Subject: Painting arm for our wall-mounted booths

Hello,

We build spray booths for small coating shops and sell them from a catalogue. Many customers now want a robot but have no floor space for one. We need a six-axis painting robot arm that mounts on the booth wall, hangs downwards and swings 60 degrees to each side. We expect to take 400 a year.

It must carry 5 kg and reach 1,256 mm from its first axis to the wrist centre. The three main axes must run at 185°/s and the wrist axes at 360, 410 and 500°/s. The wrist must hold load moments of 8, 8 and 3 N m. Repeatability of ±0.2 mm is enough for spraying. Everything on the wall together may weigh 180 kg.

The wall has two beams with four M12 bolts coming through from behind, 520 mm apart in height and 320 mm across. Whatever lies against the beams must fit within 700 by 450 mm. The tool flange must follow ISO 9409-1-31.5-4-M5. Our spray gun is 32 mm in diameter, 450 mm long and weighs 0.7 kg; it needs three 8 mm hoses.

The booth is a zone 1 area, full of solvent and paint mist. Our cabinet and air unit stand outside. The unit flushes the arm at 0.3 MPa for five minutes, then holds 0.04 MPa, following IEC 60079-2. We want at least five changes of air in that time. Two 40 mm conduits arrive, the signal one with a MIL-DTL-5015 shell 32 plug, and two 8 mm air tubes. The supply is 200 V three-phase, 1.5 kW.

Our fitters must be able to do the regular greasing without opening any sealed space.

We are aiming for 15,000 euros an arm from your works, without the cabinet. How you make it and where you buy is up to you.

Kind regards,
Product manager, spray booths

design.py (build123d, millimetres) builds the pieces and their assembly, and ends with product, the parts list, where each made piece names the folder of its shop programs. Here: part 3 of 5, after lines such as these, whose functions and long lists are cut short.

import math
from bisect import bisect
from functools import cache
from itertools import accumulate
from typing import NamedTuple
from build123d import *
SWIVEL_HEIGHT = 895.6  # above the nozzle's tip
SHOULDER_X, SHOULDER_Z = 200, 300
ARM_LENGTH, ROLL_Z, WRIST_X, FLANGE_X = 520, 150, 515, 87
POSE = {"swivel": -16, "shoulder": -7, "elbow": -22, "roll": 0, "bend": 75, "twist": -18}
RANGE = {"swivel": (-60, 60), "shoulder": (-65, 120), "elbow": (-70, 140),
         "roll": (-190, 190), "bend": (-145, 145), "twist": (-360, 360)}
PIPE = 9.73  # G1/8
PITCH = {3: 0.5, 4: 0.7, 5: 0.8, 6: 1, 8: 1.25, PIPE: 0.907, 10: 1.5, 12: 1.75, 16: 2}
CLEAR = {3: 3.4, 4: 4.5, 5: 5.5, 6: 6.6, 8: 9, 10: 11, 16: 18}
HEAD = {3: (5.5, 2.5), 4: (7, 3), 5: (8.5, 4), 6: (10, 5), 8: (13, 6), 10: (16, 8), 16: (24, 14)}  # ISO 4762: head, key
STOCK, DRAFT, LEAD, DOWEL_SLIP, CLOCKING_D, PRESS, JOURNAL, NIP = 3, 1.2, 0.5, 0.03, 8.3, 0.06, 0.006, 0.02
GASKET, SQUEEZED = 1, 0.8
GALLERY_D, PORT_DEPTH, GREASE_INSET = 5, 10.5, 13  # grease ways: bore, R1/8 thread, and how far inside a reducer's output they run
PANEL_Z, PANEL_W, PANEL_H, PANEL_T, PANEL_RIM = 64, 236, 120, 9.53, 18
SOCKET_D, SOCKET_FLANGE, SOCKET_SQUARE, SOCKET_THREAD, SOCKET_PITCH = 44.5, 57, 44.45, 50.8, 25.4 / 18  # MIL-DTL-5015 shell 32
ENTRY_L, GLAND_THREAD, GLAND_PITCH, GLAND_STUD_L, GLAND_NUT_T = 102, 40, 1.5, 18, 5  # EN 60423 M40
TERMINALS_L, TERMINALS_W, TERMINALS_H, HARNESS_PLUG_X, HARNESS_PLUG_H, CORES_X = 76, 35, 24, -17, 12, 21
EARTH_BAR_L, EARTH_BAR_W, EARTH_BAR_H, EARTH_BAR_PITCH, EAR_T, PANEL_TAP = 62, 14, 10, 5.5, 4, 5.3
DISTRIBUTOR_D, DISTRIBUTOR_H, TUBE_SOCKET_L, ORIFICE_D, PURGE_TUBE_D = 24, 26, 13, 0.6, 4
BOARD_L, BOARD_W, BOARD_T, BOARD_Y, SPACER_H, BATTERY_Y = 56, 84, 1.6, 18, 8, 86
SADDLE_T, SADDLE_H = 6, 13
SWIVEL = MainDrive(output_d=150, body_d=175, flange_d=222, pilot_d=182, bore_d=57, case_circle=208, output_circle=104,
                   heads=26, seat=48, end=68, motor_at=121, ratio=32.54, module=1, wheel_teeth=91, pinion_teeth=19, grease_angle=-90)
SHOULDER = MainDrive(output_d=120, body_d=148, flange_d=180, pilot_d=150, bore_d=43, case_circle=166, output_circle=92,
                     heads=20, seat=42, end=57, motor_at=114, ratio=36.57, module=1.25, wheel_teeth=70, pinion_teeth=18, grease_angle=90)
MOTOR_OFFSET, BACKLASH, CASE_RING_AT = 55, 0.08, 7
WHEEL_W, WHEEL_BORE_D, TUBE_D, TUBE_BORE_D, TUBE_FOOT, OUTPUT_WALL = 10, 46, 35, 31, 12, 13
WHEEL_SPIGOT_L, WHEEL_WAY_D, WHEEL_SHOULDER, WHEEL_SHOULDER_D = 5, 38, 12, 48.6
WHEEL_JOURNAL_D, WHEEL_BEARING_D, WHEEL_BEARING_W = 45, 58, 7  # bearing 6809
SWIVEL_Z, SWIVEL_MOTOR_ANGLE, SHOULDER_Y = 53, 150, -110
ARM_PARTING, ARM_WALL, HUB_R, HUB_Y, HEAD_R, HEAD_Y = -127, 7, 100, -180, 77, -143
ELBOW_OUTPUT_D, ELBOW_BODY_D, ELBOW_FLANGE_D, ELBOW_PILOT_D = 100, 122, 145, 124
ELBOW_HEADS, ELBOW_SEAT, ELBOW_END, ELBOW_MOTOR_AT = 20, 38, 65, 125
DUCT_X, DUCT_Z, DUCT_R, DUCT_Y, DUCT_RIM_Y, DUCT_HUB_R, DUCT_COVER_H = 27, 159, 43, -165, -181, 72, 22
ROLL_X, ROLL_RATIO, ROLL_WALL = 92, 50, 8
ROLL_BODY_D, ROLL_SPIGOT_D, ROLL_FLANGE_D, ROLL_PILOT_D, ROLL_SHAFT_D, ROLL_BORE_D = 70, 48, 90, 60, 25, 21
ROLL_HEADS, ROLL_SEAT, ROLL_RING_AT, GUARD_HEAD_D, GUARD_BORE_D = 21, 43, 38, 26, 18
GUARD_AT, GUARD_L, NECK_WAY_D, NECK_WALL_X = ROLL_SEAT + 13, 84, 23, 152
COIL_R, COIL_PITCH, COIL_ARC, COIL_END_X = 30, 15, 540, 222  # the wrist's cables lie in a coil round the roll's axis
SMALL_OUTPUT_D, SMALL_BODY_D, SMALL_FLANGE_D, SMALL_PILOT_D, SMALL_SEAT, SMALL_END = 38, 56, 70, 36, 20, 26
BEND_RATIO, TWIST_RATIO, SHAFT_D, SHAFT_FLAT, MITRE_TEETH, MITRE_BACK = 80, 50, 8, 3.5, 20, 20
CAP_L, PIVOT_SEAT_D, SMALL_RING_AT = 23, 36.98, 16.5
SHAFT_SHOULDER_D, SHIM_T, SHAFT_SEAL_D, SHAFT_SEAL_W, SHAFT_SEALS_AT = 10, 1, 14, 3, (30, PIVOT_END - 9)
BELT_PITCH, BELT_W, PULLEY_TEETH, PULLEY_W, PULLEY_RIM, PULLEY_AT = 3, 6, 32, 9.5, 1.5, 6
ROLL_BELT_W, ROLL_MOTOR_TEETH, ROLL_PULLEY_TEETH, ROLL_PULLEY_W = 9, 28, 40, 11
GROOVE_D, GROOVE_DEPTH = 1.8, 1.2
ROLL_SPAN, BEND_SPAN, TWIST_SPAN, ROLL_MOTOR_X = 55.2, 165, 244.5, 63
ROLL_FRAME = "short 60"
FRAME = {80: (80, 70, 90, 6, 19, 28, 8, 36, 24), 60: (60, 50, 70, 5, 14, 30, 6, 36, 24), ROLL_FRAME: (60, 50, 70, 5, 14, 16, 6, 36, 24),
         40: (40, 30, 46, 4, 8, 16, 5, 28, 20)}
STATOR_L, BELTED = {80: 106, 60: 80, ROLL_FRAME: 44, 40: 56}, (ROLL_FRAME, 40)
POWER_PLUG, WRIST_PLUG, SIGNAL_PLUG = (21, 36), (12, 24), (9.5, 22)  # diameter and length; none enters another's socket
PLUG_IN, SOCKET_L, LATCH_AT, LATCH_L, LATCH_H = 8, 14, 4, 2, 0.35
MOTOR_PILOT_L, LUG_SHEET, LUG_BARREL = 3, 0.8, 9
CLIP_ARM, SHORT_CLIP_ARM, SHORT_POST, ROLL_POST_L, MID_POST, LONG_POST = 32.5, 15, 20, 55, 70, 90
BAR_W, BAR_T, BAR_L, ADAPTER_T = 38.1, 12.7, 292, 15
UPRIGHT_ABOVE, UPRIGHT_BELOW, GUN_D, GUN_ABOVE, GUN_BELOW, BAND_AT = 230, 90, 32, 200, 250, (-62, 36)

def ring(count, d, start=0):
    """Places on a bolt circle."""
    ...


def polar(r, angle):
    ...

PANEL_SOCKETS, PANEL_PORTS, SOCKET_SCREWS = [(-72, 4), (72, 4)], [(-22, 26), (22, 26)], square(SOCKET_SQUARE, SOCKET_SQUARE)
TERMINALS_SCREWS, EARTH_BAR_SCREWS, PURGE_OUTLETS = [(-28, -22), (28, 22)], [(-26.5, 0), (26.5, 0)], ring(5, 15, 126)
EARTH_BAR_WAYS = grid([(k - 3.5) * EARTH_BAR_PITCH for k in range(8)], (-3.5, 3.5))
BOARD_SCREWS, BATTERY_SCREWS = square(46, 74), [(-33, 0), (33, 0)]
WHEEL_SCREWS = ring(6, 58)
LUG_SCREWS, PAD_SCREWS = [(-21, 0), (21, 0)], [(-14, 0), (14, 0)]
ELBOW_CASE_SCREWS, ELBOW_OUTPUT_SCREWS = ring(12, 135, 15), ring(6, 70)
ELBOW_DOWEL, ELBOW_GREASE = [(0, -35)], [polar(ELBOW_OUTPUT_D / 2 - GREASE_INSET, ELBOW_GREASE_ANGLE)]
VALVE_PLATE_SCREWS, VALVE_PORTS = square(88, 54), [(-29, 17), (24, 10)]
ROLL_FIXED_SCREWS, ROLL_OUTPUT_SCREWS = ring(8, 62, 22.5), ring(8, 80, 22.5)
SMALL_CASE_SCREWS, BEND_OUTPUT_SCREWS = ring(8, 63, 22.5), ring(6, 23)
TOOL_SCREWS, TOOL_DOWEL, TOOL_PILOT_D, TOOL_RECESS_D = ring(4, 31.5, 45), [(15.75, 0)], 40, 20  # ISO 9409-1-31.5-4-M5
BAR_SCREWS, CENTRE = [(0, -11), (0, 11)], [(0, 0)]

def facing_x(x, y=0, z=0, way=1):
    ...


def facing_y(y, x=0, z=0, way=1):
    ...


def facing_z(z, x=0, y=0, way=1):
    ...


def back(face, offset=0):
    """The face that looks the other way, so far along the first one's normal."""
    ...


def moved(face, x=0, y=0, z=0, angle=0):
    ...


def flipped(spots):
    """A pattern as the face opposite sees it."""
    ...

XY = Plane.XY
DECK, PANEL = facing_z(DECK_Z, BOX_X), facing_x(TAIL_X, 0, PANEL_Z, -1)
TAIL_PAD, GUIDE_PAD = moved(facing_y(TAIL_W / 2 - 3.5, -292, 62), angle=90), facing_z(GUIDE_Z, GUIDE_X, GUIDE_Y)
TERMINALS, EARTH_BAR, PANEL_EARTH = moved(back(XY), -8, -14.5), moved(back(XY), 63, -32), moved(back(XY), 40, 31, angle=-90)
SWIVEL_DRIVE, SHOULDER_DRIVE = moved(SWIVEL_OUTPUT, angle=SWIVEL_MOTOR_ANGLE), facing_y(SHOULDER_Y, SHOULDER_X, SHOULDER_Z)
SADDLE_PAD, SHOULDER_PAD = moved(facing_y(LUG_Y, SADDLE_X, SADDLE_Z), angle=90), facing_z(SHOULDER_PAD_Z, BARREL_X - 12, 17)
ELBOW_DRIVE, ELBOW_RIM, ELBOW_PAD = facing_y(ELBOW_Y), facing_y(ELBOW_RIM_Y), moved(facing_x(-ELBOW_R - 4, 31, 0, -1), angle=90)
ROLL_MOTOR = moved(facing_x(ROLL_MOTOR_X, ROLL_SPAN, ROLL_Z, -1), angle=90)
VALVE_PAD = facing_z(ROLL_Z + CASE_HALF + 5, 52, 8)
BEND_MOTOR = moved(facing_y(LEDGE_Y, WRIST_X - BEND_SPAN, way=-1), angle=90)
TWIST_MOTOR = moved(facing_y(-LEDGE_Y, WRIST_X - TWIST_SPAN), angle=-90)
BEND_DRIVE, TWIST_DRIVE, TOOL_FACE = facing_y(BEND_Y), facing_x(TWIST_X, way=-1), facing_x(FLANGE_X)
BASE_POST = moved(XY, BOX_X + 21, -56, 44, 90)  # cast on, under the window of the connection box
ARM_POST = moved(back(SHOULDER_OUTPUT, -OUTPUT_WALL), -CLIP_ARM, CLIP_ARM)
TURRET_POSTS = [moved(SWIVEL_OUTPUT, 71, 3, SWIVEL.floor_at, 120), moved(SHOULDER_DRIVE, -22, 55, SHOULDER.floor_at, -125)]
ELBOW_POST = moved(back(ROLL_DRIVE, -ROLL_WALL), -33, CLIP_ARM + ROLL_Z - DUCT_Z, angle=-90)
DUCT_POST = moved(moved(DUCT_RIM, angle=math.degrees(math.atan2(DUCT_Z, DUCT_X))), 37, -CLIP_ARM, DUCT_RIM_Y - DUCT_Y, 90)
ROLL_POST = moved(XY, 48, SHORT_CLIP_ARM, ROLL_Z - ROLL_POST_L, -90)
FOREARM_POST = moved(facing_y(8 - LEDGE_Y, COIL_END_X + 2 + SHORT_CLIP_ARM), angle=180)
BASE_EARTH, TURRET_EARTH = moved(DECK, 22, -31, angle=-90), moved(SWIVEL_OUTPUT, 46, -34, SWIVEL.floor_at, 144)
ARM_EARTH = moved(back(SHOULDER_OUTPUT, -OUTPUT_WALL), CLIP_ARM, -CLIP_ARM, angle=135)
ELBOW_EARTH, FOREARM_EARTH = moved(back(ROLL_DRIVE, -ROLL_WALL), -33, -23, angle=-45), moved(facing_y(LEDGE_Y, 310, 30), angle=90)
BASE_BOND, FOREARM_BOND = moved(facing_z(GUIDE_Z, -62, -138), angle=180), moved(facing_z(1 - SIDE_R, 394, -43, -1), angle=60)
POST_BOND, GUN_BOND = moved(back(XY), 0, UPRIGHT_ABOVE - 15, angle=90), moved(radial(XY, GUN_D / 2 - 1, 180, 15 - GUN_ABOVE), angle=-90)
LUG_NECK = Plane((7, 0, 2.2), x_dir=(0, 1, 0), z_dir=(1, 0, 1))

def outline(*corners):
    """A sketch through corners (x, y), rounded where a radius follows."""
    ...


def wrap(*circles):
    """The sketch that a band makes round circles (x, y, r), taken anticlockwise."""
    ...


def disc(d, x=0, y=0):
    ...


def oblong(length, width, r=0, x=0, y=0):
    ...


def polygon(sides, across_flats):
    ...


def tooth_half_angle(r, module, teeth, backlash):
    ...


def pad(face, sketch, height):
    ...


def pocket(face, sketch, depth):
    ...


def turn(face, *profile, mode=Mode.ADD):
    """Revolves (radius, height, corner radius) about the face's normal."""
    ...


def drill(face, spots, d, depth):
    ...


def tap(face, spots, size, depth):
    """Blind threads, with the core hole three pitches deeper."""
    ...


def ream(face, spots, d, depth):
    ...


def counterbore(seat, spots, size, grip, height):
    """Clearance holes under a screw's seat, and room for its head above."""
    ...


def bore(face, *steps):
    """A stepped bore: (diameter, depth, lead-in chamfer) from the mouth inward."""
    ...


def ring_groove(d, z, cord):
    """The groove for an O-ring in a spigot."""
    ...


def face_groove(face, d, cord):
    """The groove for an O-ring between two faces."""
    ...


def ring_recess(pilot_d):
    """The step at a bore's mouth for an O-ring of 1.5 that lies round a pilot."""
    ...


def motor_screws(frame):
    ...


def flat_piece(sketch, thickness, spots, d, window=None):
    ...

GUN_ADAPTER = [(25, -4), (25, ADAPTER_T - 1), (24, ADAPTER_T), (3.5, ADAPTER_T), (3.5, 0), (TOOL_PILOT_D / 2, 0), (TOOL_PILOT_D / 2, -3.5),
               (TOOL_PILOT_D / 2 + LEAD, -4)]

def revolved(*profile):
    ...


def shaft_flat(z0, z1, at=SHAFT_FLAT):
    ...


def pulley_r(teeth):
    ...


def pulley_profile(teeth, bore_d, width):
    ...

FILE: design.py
def toothed_pulley(teeth, bore_d, width):
    """Round grooves, one flange, and a set screw through the teeth"""
    r = pulley_r(teeth)
    groove = wrap((r - GROOVE_DEPTH + GROOVE_D / 2, 0, GROOVE_D / 2), (r + 2, 0, GROOVE_D / 2))
    with BuildPart() as pulley:
        turn(XY, *pulley_profile(teeth, bore_d, width))
        extrude([moved(XY, z=PULLEY_RIM, angle=k * 360 / teeth) * groove for k in range(teeth)], width, mode=Mode.SUBTRACT)
        drill(facing_x(r + 1, 0, (width + PULLEY_RIM) / 2), CENTRE, 3, r)
    return pulley.part


def make_pulley():
    return toothed_pulley(PULLEY_TEETH, SHAFT_D, PULLEY_W)


def make_roll_motor_pulley():
    return toothed_pulley(ROLL_MOTOR_TEETH, FRAME[ROLL_FRAME][4], ROLL_PULLEY_W)


def make_roll_pulley():
    return toothed_pulley(ROLL_PULLEY_TEETH, ROLL_SHAFT_D, ROLL_PULLEY_W)


# ---- Gun bracket
def make_gun_adapter():
    with BuildPart() as adapter:
        turn(XY, *GUN_ADAPTER)
        drill(facing_z(ADAPTER_T), TOOL_SCREWS, CLEAR[5], ADAPTER_T)
        counterbore(facing_z(7, way=-1), BAR_SCREWS, 6, ADAPTER_T, 7)
        ream(back(XY), TOOL_DOWEL, 5 + DOWEL_SLIP, 7)
    return adapter.part


def make_gun_bar():
    with BuildPart() as bar:
        pad(XY, oblong(BAR_T, BAR_W), BAR_L)
        for end in (back(XY), facing_z(BAR_L)):
            tap(end, BAR_SCREWS, 6, 14)
    return bar.part


def post_plan():
    return oblong(BAR_W, UPRIGHT_ABOVE + UPRIGHT_BELOW, 0, 0, (UPRIGHT_BELOW - UPRIGHT_ABOVE) / 2)


def make_gun_post():
    with BuildPart() as post:
        pad(XY, post_plan(), BAR_T)
        drill(facing_z(BAR_T), BAR_SCREWS, CLEAR[6], BAR_T)
        drill(POST_BOND, CENTRE, 5, BAR_T)
    return post.part


# ---- Bought units
def make_applicator():
    """Along Z from its hose end to its nozzle; its passages and needle valve are left out"""
    r = GUN_D / 2
    with BuildPart() as gun:
        turn(XY, (0, -GUN_ABOVE), (r - 2, -GUN_ABOVE), (r - 2, 30 - GUN_ABOVE), (r - 5, 32 - GUN_ABOVE), (r - 5, 50 - GUN_ABOVE),
             (r - 1, 54 - GUN_ABOVE), (r - 1, -70), (r, -69), (r, 130), (r - 1, 131), (r + 1, 134), (r + 1, 205), (r - 2, 210),
             (r - 2, 228), (9, 236), (9, GUN_BELOW - 6), (3, GUN_BELOW), (0, GUN_BELOW))
        pad(back(GUN_BOND), disc(10), 3)
        drill(GUN_BOND, CENTRE, 5, 8.5)
    return gun.part


def make_gun_band():
    """Its worm screw is drawn as a plain block"""
    def loop(grow):
        return wrap(((BAR_W + GUN_D) / 2, 0, GUN_D / 2 + grow), (-BAR_W / 2, BAR_T / 2, grow + 0.01), (-BAR_W / 2, -BAR_T / 2, grow + 0.01))

    with BuildPart() as band:
        pad(facing_z(-4), loop(0.7) - loop(0), 8)
        pad(facing_z(-5), oblong(6, 9, 1, -BAR_W / 2 - 3.5), 10)
    return band.part


def reducer_case(output_d, body_d, flange_d, pilot_d, heads, seat, end, screws, size):
    with BuildPart() as case:
        turn(XY, (output_d / 2 + 0.05, 3), (body_d / 2 - 1, 3), (body_d / 2, 4), (body_d / 2, heads), (flange_d / 2, heads), (flange_d / 2, seat),
             (pilot_d / 2 - 0.035, seat), (pilot_d / 2 - 0.035, end - 1), (pilot_d / 2 - 1, end), (output_d / 2 + 0.05, end))
        drill(facing_z(seat), screws, CLEAR[size], seat - heads)
        ring_groove(pilot_d, seat + CASE_RING_AT, 2)
    return case.part


def reducer_carrier(output_d, end, inside, screws, dowel, grease):
    """The grease's way through the discs and bearings is drawn as a plain hole"""
    with BuildPart() as carrier:
        turn(XY, (output_d / 2 - LEAD, 0), (output_d / 2 - 0.045, LEAD), (output_d / 2 - 0.045, 2.5),
             (output_d / 2 - 0.01, 3), (output_d / 2 - 0.01, end), *inside)
        drill(back(XY), screws, 10, 21)
        drill(back(XY), flipped(dowel), 8, 8)
        face_groove(back(XY), output_d - 10, 2)
        bore(back(moved(XY, *grease[0])), ring_recess(GALLERY_D + 0.5), (GALLERY_D, end))
    return carrier.part


def make_main_reducer_case(size):
    return reducer_case(size.output_d, size.body_d, size.flange_d, size.pilot_d, size.heads, size.seat, size.end, size.case_screws, 8)


def make_main_reducer_carrier(size):
    end, hole = size.end, size.way_d / 2
    inside = [(34.05, end), (34.05, end - 19), (36.1, end - 19), (36.1, end - 27), (hole, end - 27), (hole, TUBE_FOOT), (size.bore_d / 2, TUBE_FOOT),
              (size.bore_d / 2, 0)]
    return reducer_carrier(size.output_d, end, inside, size.output_screws, size.dowel, size.grease)


def make_main_reducer_input(size):
    end, top = size.end, size.wheel_at
    with BuildPart() as sleeve:
        turn(XY, (WHEEL_WAY_D / 2, end - 26.9), (36, end - 26.9), (36, end - 19.1), (34, end - 19.1), (34, top), (WHEEL_BORE_D / 2 - 0.01, top),
             (WHEEL_BORE_D / 2 - 0.01, top + WHEEL_SPIGOT_L), (WHEEL_WAY_D / 2, top + WHEEL_SPIGOT_L))
        drill(facing_z(top), WHEEL_SCREWS, 4, 9)
    return sleeve.part


def make_elbow_reducer_case():
    return reducer_case(ELBOW_OUTPUT_D, ELBOW_BODY_D, ELBOW_FLANGE_D, ELBOW_PILOT_D, ELBOW_HEADS, ELBOW_SEAT, ELBOW_END, ELBOW_CASE_SCREWS, 6)


def make_elbow_reducer_carrier():
    return reducer_carrier(ELBOW_OUTPUT_D, ELBOW_END, [(8.5, ELBOW_END), (8.5, 44), (0, 44), (0, 0)], ELBOW_OUTPUT_SCREWS, ELBOW_DOWEL,
                           ELBOW_GREASE)


def make_elbow_input_gear():
    """The reducer's own pinion, keyed to the motor's shaft and drawn on by an end screw."""
    shaft_end, top = ELBOW_MOTOR_AT - FRAME[60][5], ELBOW_MOTOR_AT - 4
    with BuildPart() as gear:
        turn(XY, (4.75, 46), (8, 46), (8, ELBOW_END + 4), (12, ELBOW_END + 8), (12, top), (7, top), (7, shaft_end), (2.75, shaft_end),
             (2.75, shaft_end - 15), (4.75, shaft_end - 15))
        pocket(facing_z(top), oblong(6, 5, 0, 6.3), 24)
    return gear.part


def make_roll_reducer_case():
    with BuildPart() as case:
        turn(XY, (ROLL_SHAFT_D / 2 + 0.05, -4), (ROLL_SPIGOT_D / 2 - 0.01, -4), (ROLL_SPIGOT_D / 2 - 0.01, 0), (ROLL_BODY_D / 2, 0),
             (ROLL_BODY_D / 2, ROLL_HEADS + 12), (ROLL_SHAFT_D / 2 + 0.05, ROLL_HEADS + 12))
        drill(back(XY), ROLL_FIXED_SCREWS, 4, 11)
    return case.part


def make_roll_reducer_output():
    with BuildPart() as output:
        turn(XY, (ROLL_BODY_D / 2 + 0.05, ROLL_HEADS), (ROLL_FLANGE_D / 2 - LEAD, ROLL_HEADS), (ROLL_FLANGE_D / 2, ROLL_HEADS + 1),
             (ROLL_FLANGE_D / 2, ROLL_SEAT), (ROLL_PILOT_D / 2 - 0.01, ROLL_SEAT), (ROLL_PILOT_D / 2 - 0.01, ROLL_SEAT + 5),
             (ROLL_SHAFT_D / 2 + 0.05, ROLL_SEAT + 5), (ROLL_SHAFT_D / 2 + 0.05, ROLL_HEADS + 12.1), (ROLL_BODY_D / 2 + 0.05, ROLL_HEADS + 12.1))
        drill(facing_z(ROLL_SEAT), ROLL_OUTPUT_SCREWS, CLEAR[4], ROLL_SEAT - ROLL_HEADS)
        ring_groove(ROLL_FLANGE_D + 0.2, ROLL_RING_AT, 1.5)
    return output.part


def make_roll_wave_generator():
    end = ROLL_MOTOR_X + PULLEY_AT - ROLL_X - 1
    with BuildPart() as shaft:
        pad(facing_z(end), disc(ROLL_SHAFT_D - 0.02) - disc(ROLL_BORE_D), ROLL_SEAT + 4 - end)
        shaft_flat(end, end + 12, ROLL_SHAFT_D / 2 - 0.5)
    return shaft.part


def make_small_reducer_case():
    with BuildPart() as case:
        turn(XY, (SMALL_OUTPUT_D / 2 + 0.05, 2), (SMALL_BODY_D / 2 - LEAD, 2), (SMALL_BODY_D / 2 - 0.01, 3), (SMALL_BODY_D / 2 - 0.01, SMALL_SEAT),
             (SMALL_FLANGE_D / 2, SMALL_SEAT), (SMALL_FLANGE_D / 2, SMALL_END), (SMALL_PILOT_D / 2 - 0.01, SMALL_END),
             (SMALL_PILOT_D / 2 - 0.01, SMALL_END + 3), (SHAFT_SHOULDER_D / 2 + 0.04, SMALL_END + 3), (SHAFT_SHOULDER_D / 2 + 0.04, 21),
             (SMALL_OUTPUT_D / 2 + 0.05, 21))
        drill(facing_z(SMALL_END), SMALL_CASE_SCREWS, CLEAR[3], SMALL_END - SMALL_SEAT)
        ring_groove(SMALL_BODY_D, SMALL_RING_AT, 1.5)
    return case.part


def make_small_reducer_output(screws, size):
    with BuildPart() as output:
        turn(XY, (0, 0), (SMALL_OUTPUT_D / 2 - 0.3, 0), (SMALL_OUTPUT_D / 2 - 0.01, 0.3), (SMALL_OUTPUT_D / 2 - 0.01, 20.9), (17.5, 20.9), (17.5, 11),
             (0, 11))
        drill(back(XY), screws, size, 8.5)
    return output.part


def make_small_wave_generator(shoulder, end):
    """Its shoulder places the pulley or the mitre gear, and takes the gear's thrust."""
    neck, r = SHAFT_SHOULDER_D / 2 - 0.01, SHAFT_D / 2 - 0.01
    with BuildPart() as shaft:
        turn(XY, (0, 14), (17.45, 14), (17.45, 20.9), (neck, 20.9), (neck, shoulder), (r, shoulder), (r, end), (0, end))
        shaft_flat(end - 10, end)
    return shaft.part


def make_stator(frame):
    """A motor's case with its winding; its bearings and oil seal are drawn as plain bores"""
    size, pilot, _, screw, shaft, _, flange = FRAME[frame][:7]
    length = STATOR_L[frame]
    with BuildPart() as stator:
        pad(XY, oblong(size, size, size / 10 if size > 40 else 2), flange)
        pad(XY, polygon(8, size - 2), length)
        pad(back(XY), disc(pilot - 0.02), MOTOR_PILOT_L)
        drill(facing_z(flange), motor_screws(frame), CLEAR[screw], flange)
        turn(XY, (0, -3), (shaft / 2 + 0.04, -3), (shaft / 2 + 0.04, 10), (size * 0.3, 10), (size * 0.3, length - 6), (shaft / 2 + 0.04, length - 6),
             (shaft / 2 + 0.04, length), (0, length), mode=Mode.SUBTRACT)
    return stator.part


def make_rotor(frame):
    size, _, _, screw, shaft, reach, _, brake, _ = FRAME[frame]
    length = STATOR_L[frame]
    with BuildPart() as rotor:
        pad(facing_z(-reach), disc(shaft - 0.02), reach + length + brake + 8)
        pad(facing_z(10.1), disc(size * 0.6 - 1), length - 16.2)  # magnets
        pad(facing_z(length + 6), disc(size * 0.7), 3)  # brake disc
        pad(facing_z(length + brake + 6), disc(size * 0.5), 2)  # code disc
        if frame in BELTED:
            shaft_flat(-reach, -PULLEY_AT, shaft / 2 - 0.5)
        else:
            pad(facing_z(-21), oblong(screw, screw - 0.02, 0, shaft / 2 - 0.5), 16)  # key
            drill(facing_z(-reach, way=-1), CENTRE, screw, 13)
    return rotor.part


def plug_nose(d, play=0):
    """Round, with a key."""
    return disc(d - 3 + 2 * play) + oblong(1.5 + 2 * play, 2 + 2 * play, 0, 0, d / 2 - 1.5)


def plug_size(frame, part):
    return SIGNAL_PLUG if part == "encoder" else WRIST_PLUG if frame in BELTED else POWER_PLUG


def socket_face(frame, part):
    """Power comes in at the brake and the signals at the encoder, side by side."""
    r = plug_size(frame, part)[0] / 2
    return moved(XY, r + 2 if part == "encoder" else -r - 2, FRAME[frame][0] / 2 + r + 1)


def motor_socket(frame, part):
    face, d, size = socket_face(frame, part), plug_size(frame, part)[0], FRAME[frame][0]
    pad(face, disc(d + 4) + oblong(8, size / 3, 0, 0, -size / 6), SOCKET_L)
    pocket(face.offset(PLUG_IN), plug_nose(d, 0.02), PLUG_IN)
    pocket(face.offset(LATCH_AT + LATCH_L), disc(d - 2), LATCH_L + 0.02)


def make_brake(frame):
    size, shaft, length = (FRAME[frame][k] for k in (0, 4, 7))
    with BuildPart() as brake:
        pad(XY, disc(size - 4), length)
        motor_socket(frame, "brake")
        pocket(facing_z(9.2), disc(size * 0.7 + 1), 3.4)
        drill(facing_z(length), CENTRE, shaft + 1, length)
    return brake.part


def make_encoder(frame):
    size, length = FRAME[frame][0], FRAME[frame][8]
    with BuildPart() as encoder:
        turn(XY, (0, 0), (size * 0.3 + 5, 0), (size * 0.3 + 5, length, 4), (0, length))
        motor_socket(frame, "encoder")
        drill(back(XY), CENTRE, size * 0.5 + 2, 10)
    return encoder.part


def make_motor_plug(d, length):
    """The sprung fingers of its latch are drawn as one bead"""
    r = (d - 3) / 2
    with BuildPart() as plug:
        pad(XY, plug_nose(d), PLUG_IN)
        turn(XY.offset(LATCH_AT), (0, 0), (r + LATCH_H, 0), (r - 0.1, LATCH_L), (0, LATCH_L))
        pad(back(XY), disc(d), length - PLUG_IN)
    return plug.part


def make_mitre_gear():
    """Module 1, with the apex of its cones at the origin."""
    pitch, virtual = MITRE_TEETH / 2, MITRE_TEETH * math.sqrt(2)
    flank = [(h, math.radians(tooth_half_angle(virtual / 2 + h, 1, virtual, 0.12)) * (virtual / 2 + h)) for h in (-1.5, -0.6, 0, 0.5, 0.95)]
    heel = [Vector(pitch + h / math.sqrt(2), side * w, pitch - h / math.sqrt(2)) for side in (1, -1) for h, w in flank[::side]]
    tooth = Solid.make_loft([Wire.make_polygon([p * f for p in heel]) for f in (0.72, 1)], ruled=True)
    with BuildPart() as gear:
        turn(XY, (SHAFT_D / 2, 7.7), (6.4, 7.7), (9.2, 11.05), (8, 12.5), (8, MITRE_BACK), (SHAFT_D / 2, MITRE_BACK))
        add([Rot(0, 0, (k + 0.25) * 360 / MITRE_TEETH) * tooth for k in range(MITRE_TEETH)])
        drill(facing_x(9, 0, MITRE_BACK - 3.5), CENTRE, 3, 8)
    return gear.part


def make_belt(span, teeth=PULLEY_TEETH, motor_teeth=PULLEY_TEETH, width=BELT_W):
    """Round the driven pulley at the origin and the motor's on +X; its teeth are left off"""
    def loop(grow):
        return wrap((0, 0, pulley_r(teeth) + grow), (span, 0, pulley_r(motor_teeth) + grow))

    with BuildPart() as belt:
        pad(facing_z((PULLEY_W - width) / 2), loop(1.3) - loop(0.01), width)
    return belt.part


def make_o_ring(inside, cord):
    with BuildPart() as o_ring:
        Torus((inside + cord) / 2, cord / 2)
    return o_ring.part


def make_lip_seal(shaft, outside, width):
    """Open toward +Z, the side of the pressure. Its rubber rim, 0.3 over size as sold, is drawn as pressed in"""
    r, big, lip = shaft / 2, outside / 2 + 0.02, min(1, (outside - shaft) / 10)
    return revolved((r + lip, 0), (big, 0), (big, width), (big - 1.2 * lip, width), (big - 1.2 * lip, 1.2 * lip), (r + 2 * lip, 1.2 * lip),
                    (r + 1.5 * lip, width - 0.5), (r, width - 0.5), (r - 0.1, width - 1.5))


def make_plain_ring(inside, outside, width):
    """A washer, a spacer or a bearing's ring; balls and cages are left out"""
    return revolved((inside / 2, 0), (outside / 2, 0), (outside / 2, width), (inside / 2, width))


def make_floating_ring(seat_d, race_d):
    """A ring of the wheel's bearing. The balls, which keep the outer ring in its place, are drawn as one rib in its race"""
    r, w = race_d / 2, WHEEL_BEARING_W
    return revolved((seat_d / 2, 0), (r, 0), (r, 1.5), (r + 2, 2.5), (r + 2, w - 2.5), (r, w - 1.5), (r, w), (seat_d / 2, w))


def make_screw(size, length):
    """ISO 4762."""
    head, key = HEAD[size]
    with BuildPart() as screw:
        turn(XY, (0, -length), (size / 2 - 0.4, -length), (size / 2, 0.4 - length), (size / 2, 0), (head / 2, 0), (head / 2, 0.9 * size),
             (head / 2 - size / 10, size), (0, size))
        pocket(facing_z(size), polygon(6, key), 0.55 * size)
    return screw.part


def make_set_screw(length):
    """ISO 4026 M3."""
    with BuildPart() as screw:
        turn(XY, (0, -length), (1.1, -length), (1.5, 0.4 - length), (1.5, 0), (0, 0))
        pocket(XY, polygon(6, 1.5), 2)
    return screw.part


def make_dowel(d, length):
    return revolved((0, 0), (0.4 * d, 0), (d / 2, d / 10), (d / 2, length - d / 10), (0.4 * d, length), (0, length))


def pipe_fitting(across_flats, *profile, passage=0, stud=4.5):
    """A G1/8 stud and a hexagon, with a turned body on them."""
    with BuildPart() as fitting:
        turn(XY, (0, -stud), (PIPE / 2, -stud), (PIPE / 2, 0), *profile, (0, profile[-1][1]))
        pad(XY, polygon(6, across_flats), 6)
        if passage:
            drill(facing_z(-stud, way=-1), CENTRE, passage, 100)
    return fitting.part


def make_hose_fitting():
    return pipe_fitting(14, (6.5, 0), (6.5, 18), (5, 18), (5, 20), (7, 20), (7, 22), passage=6)


def make_purge_distributor():
    """An orifice meters each outlet; a collet and a seal grip each tube in its socket."""
    top = facing_z(DISTRIBUTOR_H)
    with BuildPart() as distributor:
        add(pipe_fitting(19, (5, 0), (5, 6), (DISTRIBUTOR_D / 2, 6), (DISTRIBUTOR_D / 2, DISTRIBUTOR_H)))
        turn(XY, (0, -5), (3, -5), (3, 7), (10, 7), (10, 11), (0, 11), mode=Mode.SUBTRACT)
        drill(top, PURGE_OUTLETS, PURGE_TUBE_D, TUBE_SOCKET_L)
        drill(top, PURGE_OUTLETS, ORIFICE_D, TUBE_SOCKET_L + 3)
    return distributor.part


def make_pipe_plug():
    with BuildPart() as plug:
        pad(XY, disc(PIPE), 8)
        pocket(back(XY), polygon(6, 5), 4)
    return plug.part


def make_grease_nipple():
    return pipe_fitting(11, (3, 6), (2.4, 9), (3.3, 11), (2, 13), stud=7)


def make_test_point():
    return pipe_fitting(14, (5, 0), (5, 9), (6.5, 9), (6.5, 21), (5.5, 22))


def make_exhaust_valve():
    """Shut below its set pressure; its poppet is left out"""
    return pipe_fitting(22, (8, 0), (8, 14), (10.5, 15), (10.5, 24), (7, 25), (7, 34), (11, 36), (11, 50), (8, 54), passage=5)


def make_hose_saddle():
    with BuildPart() as saddle:
        pad(XY, oblong(44, 34, 4), SADDLE_T)
        pad(XY, oblong(14, 34, 2), SADDLE_H)
        drill(facing_y(17), [(0, -8)], 5, 34)
        drill(facing_z(SADDLE_T), PAD_SCREWS, CLEAR[6], SADDLE_T)
    return saddle.part


def make_signal_socket():
    with BuildPart() as socket:
        pad(XY, oblong(SOCKET_FLANGE, SOCKET_FLANGE, 5), 4)
        turn(XY, (0, -24), (SOCKET_D / 2, -24), (SOCKET_D / 2, 4), (SOCKET_THREAD / 2, 4), (SOCKET_THREAD / 2, 26), (22, 26), (22, 10), (0, 10))
        drill(facing_z(4), SOCKET_SCREWS, CLEAR[4], 4)
    return socket.part


CONDUIT_END = [(28, 38), (23, 42), (23, ENTRY_L - 12), (27, ENTRY_L - 11), (27, ENTRY_L - 2), (23, ENTRY_L), (0, ENTRY_L)]


def make_conduit_plug():
    r = SOCKET_THREAD / 2
    return revolved((0, 26), (r, 26), (r, 12), (28, 12), *CONDUIT_END)


def make_power_gland():
    """The cabinet's cores pass through it unbroken, set in compound; it is drawn filled"""
    with BuildPart() as gland:
        turn(XY, (0, -GLAND_STUD_L), (GLAND_THREAD / 2, -GLAND_STUD_L), (GLAND_THREAD / 2, 12), (28, 12), *CONDUIT_END)
        pad(XY, polygon(6, 50), 12)
    return gland.part


def make_gland_nut():
    return flat_piece(polygon(6, 46), GLAND_NUT_T, CENTRE, GLAND_THREAD)


def harness_plug_nose(play=0):
    """One cut corner keys it."""
    x, y = 18 + play, 15 + play
    return outline((-x, -y), (x, -y), (x, y - 4), (x - 4, y), (-x, y))


def make_terminal_block():
    """Spring terminals for the cabinet's cores, beside the socket for the harness; its contacts are left out"""
    mouth = facing_z(TERMINALS_H, HARNESS_PLUG_X)
    with BuildPart() as block:
        pad(XY, oblong(TERMINALS_L, TERMINALS_W, 2), TERMINALS_H)
        for x, y in TERMINALS_SCREWS:
            pad(XY, wrap((x, 0, 4.5), (x, y, 4.5)), EAR_T)
        drill(facing_z(EAR_T), TERMINALS_SCREWS, CLEAR[4], EAR_T)
        pocket(mouth, harness_plug_nose(0.02), PLUG_IN)
        pocket(mouth.offset(0.02 - LATCH_AT), oblong(10, 31), LATCH_L + 0.02)
    return block.part


def make_harness_plug():
    """Its two sprung latches are drawn as barbs"""
    with BuildPart() as plug:
        pad(facing_z(-PLUG_IN), harness_plug_nose(), PLUG_IN)
        pad(XY, oblong(38, 32, 3), HARNESS_PLUG_H)
        pad(facing_x(-4), outline((-15 - LATCH_H, -LATCH_AT), (-14.9, -LATCH_AT - LATCH_L), (14.9, -LATCH_AT - LATCH_L), (15 + LATCH_H, -LATCH_AT)), 8)
    return plug.part


def make_earth_bar():
    """Its clamping screws are left out"""
    with BuildPart() as bar:
        add(flat_piece(oblong(EARTH_BAR_L, EARTH_BAR_W, 3), EAR_T, EARTH_BAR_SCREWS, CLEAR[4]))
        pad(XY, oblong(8 * EARTH_BAR_PITCH, EARTH_BAR_W), EARTH_BAR_H)
        drill(facing_z(EARTH_BAR_H), EARTH_BAR_WAYS, 3, 7)
    return bar.part


def make_guard_bush():
    """Pushed onto the cable guard's end, with a rounded mouth."""
    return revolved((9.98, -3), (12, -3), (12, 3, 1), (8.5, 3, 2.4), (8.5, 0, 0.5), (9.98, 0))


def make_neck_bush():
    """Pushed into the forearm's wall beyond the cable guard, with a rounded mouth."""
    r = NECK_WAY_D / 2 + NIP
    return revolved((r, -4), (r, 0), (14, 0), (14, 3, 1), (GUARD_BORE_D / 2, 3, 3.5), (GUARD_BORE_D / 2, -4, 1.5))


def make_spacer(size, height):
    with BuildPart() as spacer:
        pad(XY, polygon(6, {3: 5.5, 5: 8}[size]), height)
        pad(back(XY), disc(size), 6)
        drill(facing_z(height), CENTRE, size, 2 * size)
    return spacer.part


def make_harness_clip(d, arm=CLIP_ARM):
    with BuildPart() as clip:
        pad(facing_y(-5, arm), disc(d + 3) - disc(d), 10)
        pad(XY, oblong(arm - d / 2 + 5, 9.6, 1, (arm - d / 2) / 2 - 3), 1.6)
        drill(facing_z(1.6), CENTRE, CLEAR[5], 1.6)
    return clip.part

def make_earth_lug(size=5):
    with BuildPart() as lug:
        pad(XY, disc(9.5) + oblong(9.3, 4.4, 0, 4.65), LUG_SHEET)
        pad(LUG_NECK, disc(5.5), LUG_BARREL)
        drill(facing_z(LUG_SHEET), CENTRE, size + 0.3, LUG_SHEET)
    return lug.part


def make_battery():
    with BuildPart() as battery:
        add(flat_piece(oblong(76, 18, 3), 3, BATTERY_SCREWS, CLEAR[4]))
        pad(facing_x(-27), outline((-9, 1), (9, 1), (9, 20, 8), (-9, 20, 8)), 54)
    return battery.part


def make_battery_board():
    return flat_piece(oblong(BOARD_L, BOARD_W), BOARD_T, BOARD_SCREWS, 3.2)


# ---- The links in the pose
BASE = Plane((0, 0, SWIVEL_HEIGHT), x_dir=(0, 0, -1), z_dir=(0, -1, 0)).location
TURRET = BASE * Rot(0, 0, POSE["swivel"])
ARM = TURRET * Pos(SHOULDER_X, 0, SHOULDER_Z) * Rot(0, POSE["shoulder"], 0)
ELBOW = ARM * Pos(0, 0, ARM_LENGTH) * Rot(0, -POSE["elbow"], 0)
FOREARM = ELBOW * Pos(0, 0, ROLL_Z) * Rot(POSE["roll"], 0, 0)
FORK = FOREARM * Pos(WRIST_X, 0, 0)
WRIST = FORK * Rot(0, POSE["bend"], 0)
TOOL = WRIST * Rot(POSE["twist"], 0, 0)
POST = TOOL_FACE.offset(ADAPTER_T + BAR_L)
GUN = facing_z(0, POST.origin.X + BAR_T / 2, (BAR_W + GUN_D) / 2)


def on(link, face, height=0):
    """The place of a piece that stands on a face of a link."""
    return link * face.offset(height).location


def each(link, face, spots, height=0):
    return [on(link, face, height) * Pos(x, y) for x, y in spots]


def spot(link, *point):
    return tuple((link * Pos(*point)).position)


def way(link, *direction):
    return tuple(((link * Pos(*direction)).position - link.position).normalized())


# Each motor: its link, its mounting face and its frame size
MOTORS = {
    "Swivel": (TURRET, moved(SWIVEL_DRIVE, MOTOR_OFFSET, 0, SWIVEL.motor_at, 90), 80),
    "Shoulder": (TURRET, moved(SHOULDER_DRIVE, MOTOR_OFFSET, 0, SHOULDER.motor_at, 90), 80),
    "Elbow": (ELBOW, moved(ELBOW_DRIVE, 0, 0, ELBOW_MOTOR_AT, 180), 60),
    "Roll": (ELBOW, ROLL_MOTOR, ROLL_FRAME),
    "Bend": (FOREARM, BEND_MOTOR, 40),
    "Twist": (FOREARM, TWIST_MOTOR, 40),
}
MAIN_AXES, WRIST_AXES = {"Swivel": SWIVEL, "Shoulder": SHOULDER}, ("Bend", "Twist")
OVER = Rot(180, 0, 0)
# The connector plate and what it carries
PANEL_AT = on(BASE, PANEL, SQUEEZED)
SIGNAL_ENTRY, POWER_ENTRY = each(PANEL_AT, XY, flipped(PANEL_SOCKETS), PANEL_T)
HARNESS_PLUG, DISTRIBUTOR = on(PANEL_AT, moved(TERMINALS, HARNESS_PLUG_X, 0, TERMINALS_H)), on(PANEL_AT, moved(back(XY), *PANEL_PORTS[0]))


def motor_at(axis, part="face"):
    link, face, frame = MOTORS[axis]
    return on(link, face, {"face": 0, "brake": STATOR_L[frame], "encoder": STATOR_L[frame] + FRAME[frame][7]}[part])


def plug_at(axis, part):
    return on(motor_at(axis, part), socket_face(MOTORS[axis][2], part))


def motor_screws_at(*axes):
    return [place for link, face, frame in map(MOTORS.get, axes) for place in each(link, face, motor_screws(frame), FRAME[frame][6])]


def set_screw_at(hub, z, flat, length):
    return hub * Pos(flat + length, 0, z) * Rot(0, 90, 0)


# ---- Cable ways: (body, point, direction), each in its link's frame
LINKS = {"base": BASE, "turret": TURRET, "lower arm": ARM, "elbow": ELBOW, "forearm": FOREARM, "tool": TOOL}
DUCT_WAY = Vector(DUCT_X, 0, DUCT_Z).normalized()
TO_TURRET = [("base", spot(BASE_POST.location, CLIP_ARM, 1, 0), (1, 0, 0)), ("base", (-160, 0, 29), (1, 0, 0)), ("base", (-72, 0, 26.5), (1, 0, 0)),
             ("base", (-36, 0, 24), (1, 0, 0)), ("base", (0, 0, SWIVEL_Z + 8), (0, 0, 1)), ("turret", (0, 0, 166), (0, 0, 1))]
THROUGH_TURRET = [("turret", spot(TURRET_POSTS[0].location, CLIP_ARM, 0, LONG_POST), (0.87, 0.5, 0)), ("turret", (115, 57, 247), (1, 0.25, 0.35))]
TO_ARM = [("turret", (159.4, 66, 271.6), (0.82, 0, 0.57)), ("turret", (SHOULDER_X, 20, SHOULDER_Z), (0, -1, 0)),
          ("lower arm", (0, SHOULDER_Y, 0), (0, -1, 0))]
TO_ELBOW = [("lower arm", spot(ARM_POST.location, CLIP_ARM, 0, SHORT_POST), (0, 0, 1)), ("lower arm", (24, -134, 260), (0.15, 0.09, 1)),
            ("lower arm", (32, -115, 425), (-0.25, 0.08, 1)), ("lower arm", (2, -110, ARM_LENGTH - 36), (-0.3, 0, 1)),
            ("lower arm", (0, HEAD_Y, ARM_LENGTH), (0, -1, 0)), ("elbow", (0, -152, 0), (0, -1, 0)),
            ("elbow", spot(DUCT_POST.location, CLIP_ARM, 0, SHORT_POST), tuple(DUCT_WAY)),
            ("elbow", tuple(DUCT_WAY * -28 + Vector(DUCT_X, -187, DUCT_Z)), tuple(DUCT_WAY)), ("elbow", (DUCT_X, -159, DUCT_Z), (0, 1, 0)),
            ("elbow", spot(ELBOW_POST.location, CLIP_ARM, 0, MID_POST), (0, 1, 0))]
COIL = [("forearm", (COIL_END_X + COIL_PITCH * angle / 360, *polar(COIL_R, angle)), (COIL_PITCH / math.tau, *polar(COIL_R, angle + 90)))
        for angle in range(-COIL_ARC, 0, 45)]
TO_FOREARM = [("elbow", (23, -10, 154), (0.7, 0.7, -0.3)), ("elbow", spot(ROLL_POST.location, SHORT_CLIP_ARM, 0, ROLL_POST_L), (1, 0, 0)),
              ("forearm", (148, 0, 0), (1, 0, 0)),
              ("forearm", (161, 0, -4), (1, 0, -0.7)), ("forearm", (175, 8, -16), (0.8, 1, -0.5)), ("forearm", (186, 23, -15), (0.6, 1, 0.6)),
              ("forearm", (193, 33, 5), (0.1, 0, 1)), ("forearm", (196, 7, 33), (0, -1, 0.1)),
              *COIL, ("forearm", spot(FOREARM_POST.location, SHORT_CLIP_ARM, 0, MID_POST), (0, 0, 1))]
STRETCHES = [TO_TURRET, THROUGH_TURRET, TO_ARM, TO_ELBOW, TO_FOREARM]
MIDDLES = [(0, 0), (2, 0), (3.5, -1.5), (3.5, -1.5), (5, -4)]  # of what is left of the harness in each stretch
EARTH_PLACE, GREEN_YELLOW = (0, -2.5), "#9acd32 plastic"
# The ways from the harness plug and from the signal socket to the first clip
FROM_PANEL = [[("base", spot(BASE.inverse() * HARNESS_PLUG, 0, 0, HARNESS_PLUG_H), (1, 0, 0))],
              [("base", spot(BASE.inverse() * SIGNAL_ENTRY, 0, 0, -24), (1, 0, 0)), ("base", (-278, -47, 55), (0.35, 0.85, -0.4))]]
# Each motor's power and encoder cable: how many stretches it follows, its diameter, its place in the harness, and its way on from there
BRANCHES = {
    "Swivel": [(1, 9, (-9, 1), [((0, -9, 200), (0, 0.1, 1))]), (1, 5, (-8, 8), [((-8, -10, 200), (0, 0, 1))])],
    "Shoulder": [(2, 9, (6, 6.5), [((147, 56, 284), (0.7, -0.3, 0.7)), ((178, 52, 309), (0.9, 0.2, 0.3))]),
                 (2, 5, (0, 9.5), [((136, 64, 288), (0.4, 0.4, 0.8)), ((180, 86, 296), (1, 0.4, -0.2)), ((209, 118, 293), (0, 1, 0))])],
    "Elbow": [(4, 7, (-1.5, 3.5), [((8, -1, 139), (0.3, 0.8, -1)), ((16, 36, 101), (0.1, 0.9, -0.9)), ((16, 60, 70), (-0.1, 0.8, -1))]),
              (4, 5, (-2.5, -6.5), [((11, -1, 149), (-0.1, 0.7, -1)), ((12, 40, 112), (0, 0.8, -0.8)), ((13, 73, 83), (-0.1, 0.9, -0.8)),
                                    ((-3, 124, 47), (-0.2, 1, -0.6))])],
    "Roll": [(4, 5, (1.5, -9.5), [((26, -14, 178), (0.8, 0.4, 1)), ((50, -1, 182), (1, 1, -0.7)), ((53, 12, 169), (-0.4, 0.6, -0.9))]),
             (4, 5, (11, 1.5), [((18, -2, 143), (0, 1, -0.1))])],
    "Bend": [(5, 5, (3, 0), [((237, 31, 19), (1, -0.1, 0.3)), ((297, 28, 16), (1, 0, -0.4)), ((317, 25, -2), (0.9, -0.8, -0.9))]),
             (5, 5, (3, -5), [((234, 20, 26), (0.9, -0.2, 0.4)), ((313, -2, 12), (1, -0.4, -0.3))])],
    "Twist": [(5, 5, (6.5, -8.5), [((237, -2, 28), (1, -0.7, 0)), ((282, -26, 22), (0.9, -0.4, -0.5)), ((296, -25, 0), (0.2, 0.7, -1))]),
              (5, 5, (7.5, -2), [((269, 4, 25), (1, -0.5, 0)), ((290, 4, 15), (0.8, 0.6, -1))])],
}
# Each blind room's purge tube: how many stretches it follows, its place in the harness, and its body and way on to the room's far end,
# where it is tied to the nearest cable
PURGE_TUBES = {
    "connection box": (0, None, "base", [((-278, -52, 118), (0.1, -0.3, 1)), ((-280, -34, 148), (-0.1, 1, 0.2)), ((-288, 100, 155), (0, 1, 0))]),
    "swivel dome": (1, (-4.5, 11), "turret", [((-13, -11, 211), (0.1, -0.1, 1)), ((4, -14, 335), (0, 0, 1))]),
    "elbow dome": (4, (-3.5, -2), "elbow", [((14, 6, 136), (0.3, 1, -0.8)), ((21, 50, 101), (0.1, 0.9, -0.6)), ((25, 103, 70), (0, 1, -0.4)),
                                            ((28, 195, 30), (0, 1, 0))]),
    "forearm": (5, (10, -5.5), "forearm", [((251, 10, 27), (1, -0.2, 0.4)), ((300, 5, 30), (1, -0.1, 0)), ((366, 0, 30), (1, 0, -0.3))]),
    "shoulder dome": (2, (-6.5, -5), "turret", [((144, 93, 274), (1, 0.7, 0)), ((168, 144, 283), (0.4, 1, 0.1)), ((196, 222, 296), (0, 1, 0))]),
}
HOSE_WAY = [("base", (-280, 110, -62), (-1, 0, 0)), ("base", (-356, 124, -4), (0, 0.2, 1)), ("base", (-296, 144, 62), (1, 0.25, 0.2)),
            ("base", (-228, 200, 72), (1, 0.8, 0.1)), ("base", (-138, 275, 90), (1, 0.7, 0.3)), ("base", (-49, 308, 130), (0.8, -0.1, 0.7)),
            ("base", (4, 240, 250), (0.2, -0.45, 1)), ("turret", (12, 184, 312), (0.8, -0.4, 0.7)), ("turret", (101, 170, 378), (0.8, 0, 0.65)),
            ("turret", (185, 165, 432), (0.85, -0.2, 0.4)), ("turret", (219, 135, 455), (0, -0.8, 0.6)),
            ("turret", (186, 98, 500), (-0.5, -0.4, 0.8)),
            ("lower arm", (-28, 74, 270), (0, -0.25, 1)), ("lower arm", (37, 40, 370), (0.8, -0.25, 0.6)), ("elbow", (161, 6, -60), (1, 0.1, 0.4)),
            ("elbow", (239, 51, -10), (0.5, 0.7, 0.6)), ("elbow", (253, 144, 60), (-0.3, 0.8, 0.6)), ("elbow", (174, 219, 130), (-0.85, 0.3, 0.6)),
            ("elbow", (80, 204, 190), (-0.65, -0.6, 0.55)), ("elbow", (40, 95, 250), (0.15, -1, 0.25)), ("elbow", (116, -36, 256), (0.8, -0.7, -0.1)),
            ("forearm", (280, -127, 70), (1, -0.25, -0.18)), ("forearm", (511, -141, 30), (1, 0.15, -0.22)),
            ("forearm", (612, -88, -10), (0.3, 0.7, -0.6)),
            ("tool", (90, -58, 25), (0.6, 0.1, -0.7)), ("tool", (150, -42, -90), (0.25, 0.1, -1)), ("tool", (195, -30, -238), (0.55, 0.12, -0.8)),
            ("tool", (300, -4, -297), (1, 0.3, 0))]
# Each tie: its body, the place that holds it, and the place on the hoses' way
HOSE_TIES = [("base", TAIL_PAD.offset(SADDLE_H).origin, HOSE_WAY[2][1]), ("turret", SADDLE_PAD.offset(SADDLE_H + 1).origin, HOSE_WAY[7][1]),
             ("elbow", moved(VALVE_PAD, VALVE_PORTS[0][0] + 8, VALVE_PORTS[0][1], 35).origin, (68, 25, 261)),
             ("tool", (130, -BAR_T / 2, 0), (122, -51, -27))]

# The places on the hoses' way at which a tie only bundles them, and the length of its tail
HOSE_BANDS = {4: 0, 8: 30, 10: 12, 17: 0, 21: 14, 22: 12, 23: 50}


def placed(points):
    return [[body, spot(LINKS[body], *point), way(LINKS[body], *direction)] for body, point, direction in points]


def beside(points, u, v, middles=None):
    """A way that keeps its place (u, v) in a bundle, without twist."""
    out, across, before = [], Vector(way(BASE, 0, 1, 0)), None
    for (body, point, direction), (a, b) in zip(placed(points), middles or CENTRE * len(points)):
        along = Vector(direction)
        across = across - (before + along) * (across.dot(along) / (1 + before.dot(along))) if before else across - along * across.dot(along)
        across, before = across.normalized(), along
        out.append([body, tuple(Vector(point) + across * (u - a) + along.cross(across) * (v - b)), direction])
    return out


def in_harness(place, first, last):
    """One line's way through those stretches of the harness."""
    points, middles = zip(*((point, middle) for stretch, middle in zip(STRETCHES[:last], MIDDLES) for point in stretch))
    return beside(points, *place, middles)[sum(map(len, STRETCHES[:first])):]


def end_at(body, place, z, sense):
    return [body, spot(place, 0, 0, z), way(place, 0, 0, sense)]


def body_of(axis):
    return next(body for body, link in LINKS.items() if link is MOTORS[axis][0])


def motor_cable(axis, part):
    """In one length from the connector plate to the motor's plug."""
    kind, body = ("brake", "encoder").index(part), body_of(axis)
    count, d, place, branch = BRANCHES[axis][kind]
    points = [*beside(FROM_PANEL[kind], *place), *in_harness(place, 0, count),
              *placed([(body, *p) for p in branch]), end_at(body, plug_at(axis, part), PLUG_IN - plug_size(MOTORS[axis][2], part)[1], 1)]
    return {"d": d, "finish": ("orange rubber", "green rubber")[kind], "through": points}


def purge_tube(outlet, count, place, body, branch):
    """Polyurethane, 4 x 2.5, in one length from the distributor."""
    points = [*(end_at("base", outlet, DISTRIBUTOR_H - depth, 1) for depth in (TUBE_SOCKET_L, 0)), *(in_harness(place, 0, count) if count else []),
              *placed([(body, *p) for p in branch])]
    return {"d": PURGE_TUBE_D, "finish": "red plastic", "through": points}


def bar_way(k, sense=-1):
    return end_at("base", each(PANEL_AT, EARTH_BAR, EARTH_BAR_WAYS)[k], EARTH_BAR_H - 2, sense)


def entry_wiring():
    """The cabinet's cores go to the terminal block. Its earth conductor, the plate's lead and each motor cable's earth and screen have a way
    of their own in the earth bar; the cores are drawn as three bundles, and the screens' tails are left out"""
    gland = spot(BASE.inverse() * POWER_ENTRY, 0, 0, -GLAND_STUD_L)
    terminals = spot(BASE.inverse() * on(PANEL_AT, TERMINALS), CORES_X, 0, TERMINALS_H)
    cores = [("base", gland, (1, 0, 0)), ("base", (-276, 44, 59), (0.15, -1, -0.3)), ("base", terminals, (-1, 0, 0))]
    tails = [[end_at("base", HARNESS_PLUG * Pos(12.5 - 5 * k, -14), HARNESS_PLUG_H, 1),
              *placed([("base", (-280 + 2 * k, 14, 28), (0, 1, 0))]), bar_way(2 * k)] for k in range(len(MOTORS))]
    supply = [end_at("base", POWER_ENTRY * Pos(8, 9), -GLAND_STUD_L, -1), *placed([("base", (-303, 81, 47), (0, 0.1, -1))]), bar_way(15)]
    plate = [lug_end("base", on(PANEL_AT, PANEL_EARTH), 1), *placed([("base", (-304, 43, 48), (0, 0.3, -1))]), bar_way(3)]
    return [*({"d": 8, "finish": "black plastic", "through": beside(cores, u, v)} for u, v in ring(3, 9.5, 90)),
            *({"d": 2, "finish": GREEN_YELLOW, "through": points} for points in tails),
            *({"d": 3, "finish": GREEN_YELLOW, "through": points} for points in (supply, plate))]


EARTHS = [("base", on(BASE, BASE_EARTH)), ("turret", on(TURRET, TURRET_EARTH)), ("lower arm", on(ARM, ARM_EARTH)),
          ("elbow", on(ELBOW, ELBOW_EARTH)), ("forearm", on(FOREARM, FOREARM_EARTH))]
# The earth lead's way to each of these lugs, from the earth bar or from the lug before
EARTH_WAYS = [
    placed([("base", (-262, 24, 52), (0.4, -0.7, 0.6)), ("base", (-250, -40, 90), (0.2, -1, 0.3)), ("base", (-246, -68, 125), (0, 0, 1))]),
    [*placed([("base", (-254, -68, 125), (-0.3, 0, -1)), ("base", (-282, -42, 70), (-0.1, 0.5, -1))]), *in_harness(EARTH_PLACE, 0, 1),
     *placed([("turret", (13, -9.5, 202), (0.8, -0.6, 0)), ("turret", (26, -19, 184), (0.1, -0.07, -1))])],
    [*placed([("turret", (29, -18, 186), (0, 0.2, 1)), ("turret", (31, 10, 230), (0.4, 0.7, 0.6))]), *in_harness(EARTH_PLACE, 1, 3),
     *placed([("lower arm", (0, -124, 0), (0, -1, 0)), ("lower arm", (10, -138, -10), (0.7, 0, -0.7))])],
    [*placed([("lower arm", (9, -145, 4), (-0.3, -0.1, 1))]), *in_harness(EARTH_PLACE, 3, 4),
     *placed([("elbow", (22, -8, 178), (0.3, 0.5, 0.9)), ("elbow", (55, -11, 191), (1, -0.2, -0.1))])],
    [*placed([("elbow", (50, -21, 182), (-1, 0.1, -0.2)), ("elbow", (18, -19, 172), (-0.4, 0.3, -1))]), *in_harness(EARTH_PLACE, 4, 5),
     *placed([("forearm", (272, 16, 27), (1, 0, 0)), ("forearm", (310, 18, 4), (0, 0.1, -1)), ("forearm", (310, 38, -14), (0, 1, 0)),
              ("forearm", (310, 63, 3), (0, 0.1, 1))])],
]
# A second lead runs with the hoses from the forearm to the bracket, which is bare, and to the gun
BONDS = [("forearm", on(FOREARM, FOREARM_BOND)), ("tool", on(on(TOOL, POST), POST_BOND)), ("tool", on(on(TOOL, GUN), GUN_BOND))]
BOND_WAYS = [[*placed([("forearm", (440, -108, -48), (0.7, -0.6, 0.5))]), *beside(HOSE_WAY, 0, 0)[-6:-1],
              *placed([("tool", (300, -8, -284), (1, 0.1, 0.05))])],
             placed([("tool", (364, 17, -234), (-0.3, 0.8, 0.5))])]


def lug_end(body, lug, sense):
    return end_at(body, on(lug, LUG_NECK), LUG_BARREL, sense)


def earth_leads(start, ways, lugs, finish):
    starts = [start, *(lug_end(*lug, 1) for lug in lugs)]
    return [{"d": 3, "finish": finish, "through": [first, *points, lug_end(*lug, -1)]} for first, points, lug in zip(starts, ways, lugs)]


def hose_tie(body, anchor, hose):
    along = tuple(Vector(hose) - Vector(anchor))
    return {"d": 2, "finish": "white plastic", "through": placed([(body, tuple(anchor), along), (body, hose, along)])}


def hose_band(k, tail):
    """A tie round the three hoses, whose tail hangs down."""
    body, middle, along = placed(HOSE_WAY)[k]
    across = Plane(middle, x_dir=Vector(along).cross(Vector(0, 0, 1)), z_dir=along).location
    loop = [[body, spot(across, *polar(10, a), 0), way(across, *polar(1, a + 90), 0)] for a in range(0, 361, 90)]
    return {"d": 2, "finish": "white plastic", "through": loop + [[body, spot(across, 10, 10 + tail, 0), way(across, 0, 1, 0)]] * (tail > 0)}


def named(piece, *numbers):
    """Copies of a piece: the first so many, or from one number to another."""
    first, last = (1, *numbers) if len(numbers) == 1 else numbers
    return [f"{piece}-{k}" for k in range(first, last + 1)]


def put(copies, place, travel, sense=1):
    """A step of the assembly, along a place's own axis."""
    return {"put": [copies] if isinstance(copies, str) else copies, "from": way(place, 0, 0, sense), "travel": travel}


def hinge(name, parent, child, place, axis=(0, 0, 1)):
    joint = {"name": name, "type": "hinge", "on": parent, "moves": child, "at": spot(place, 0, 0, 0), "axis": way(place, *axis)}
    return joint | ({"range": [end - POSE[name] for end in RANGE[name]]} if name in RANGE else {})


def threads(spots, size, z0, z1, male=False, pitch=None):
    return [{"male": male, "d": size, "pitch": pitch or PITCH[size], "from": [x, y, z0], "to": [x, y, z1]} for x, y in spots]


def made(material, finish, *names):
    return {name: {"folder": name.lower().replace(" ", "_"), "material": material, "finish": finish} for name in names}


def bought(name, grams, finish="steel", material="steel", **more):
    return {"bought": name, "grams": grams, "finish": finish, "material": material, **more}


SHOW = [(-16, 3, 4, 0, 1, -14, 0.4), (13, -8, -5, 0, 3, 15, 0.5), (42, -1, 1, 0, 1, 44, 0.5), (42, 3, 24, 0, 21, 44, 0.4),
        (13, -4, 18, 0, 22, 15, 0.5), (-16, 7, 28, 0, 21, -14, 0.5), (-30, 5, 108, 20, -5, 5, 1), (62, 5, 108, -20, -5, 31, 1.2),
        (13, -18, -5, 0, -8, 15, 1.2), (0, 0, 0, 0, 0, 0, 0.5)]
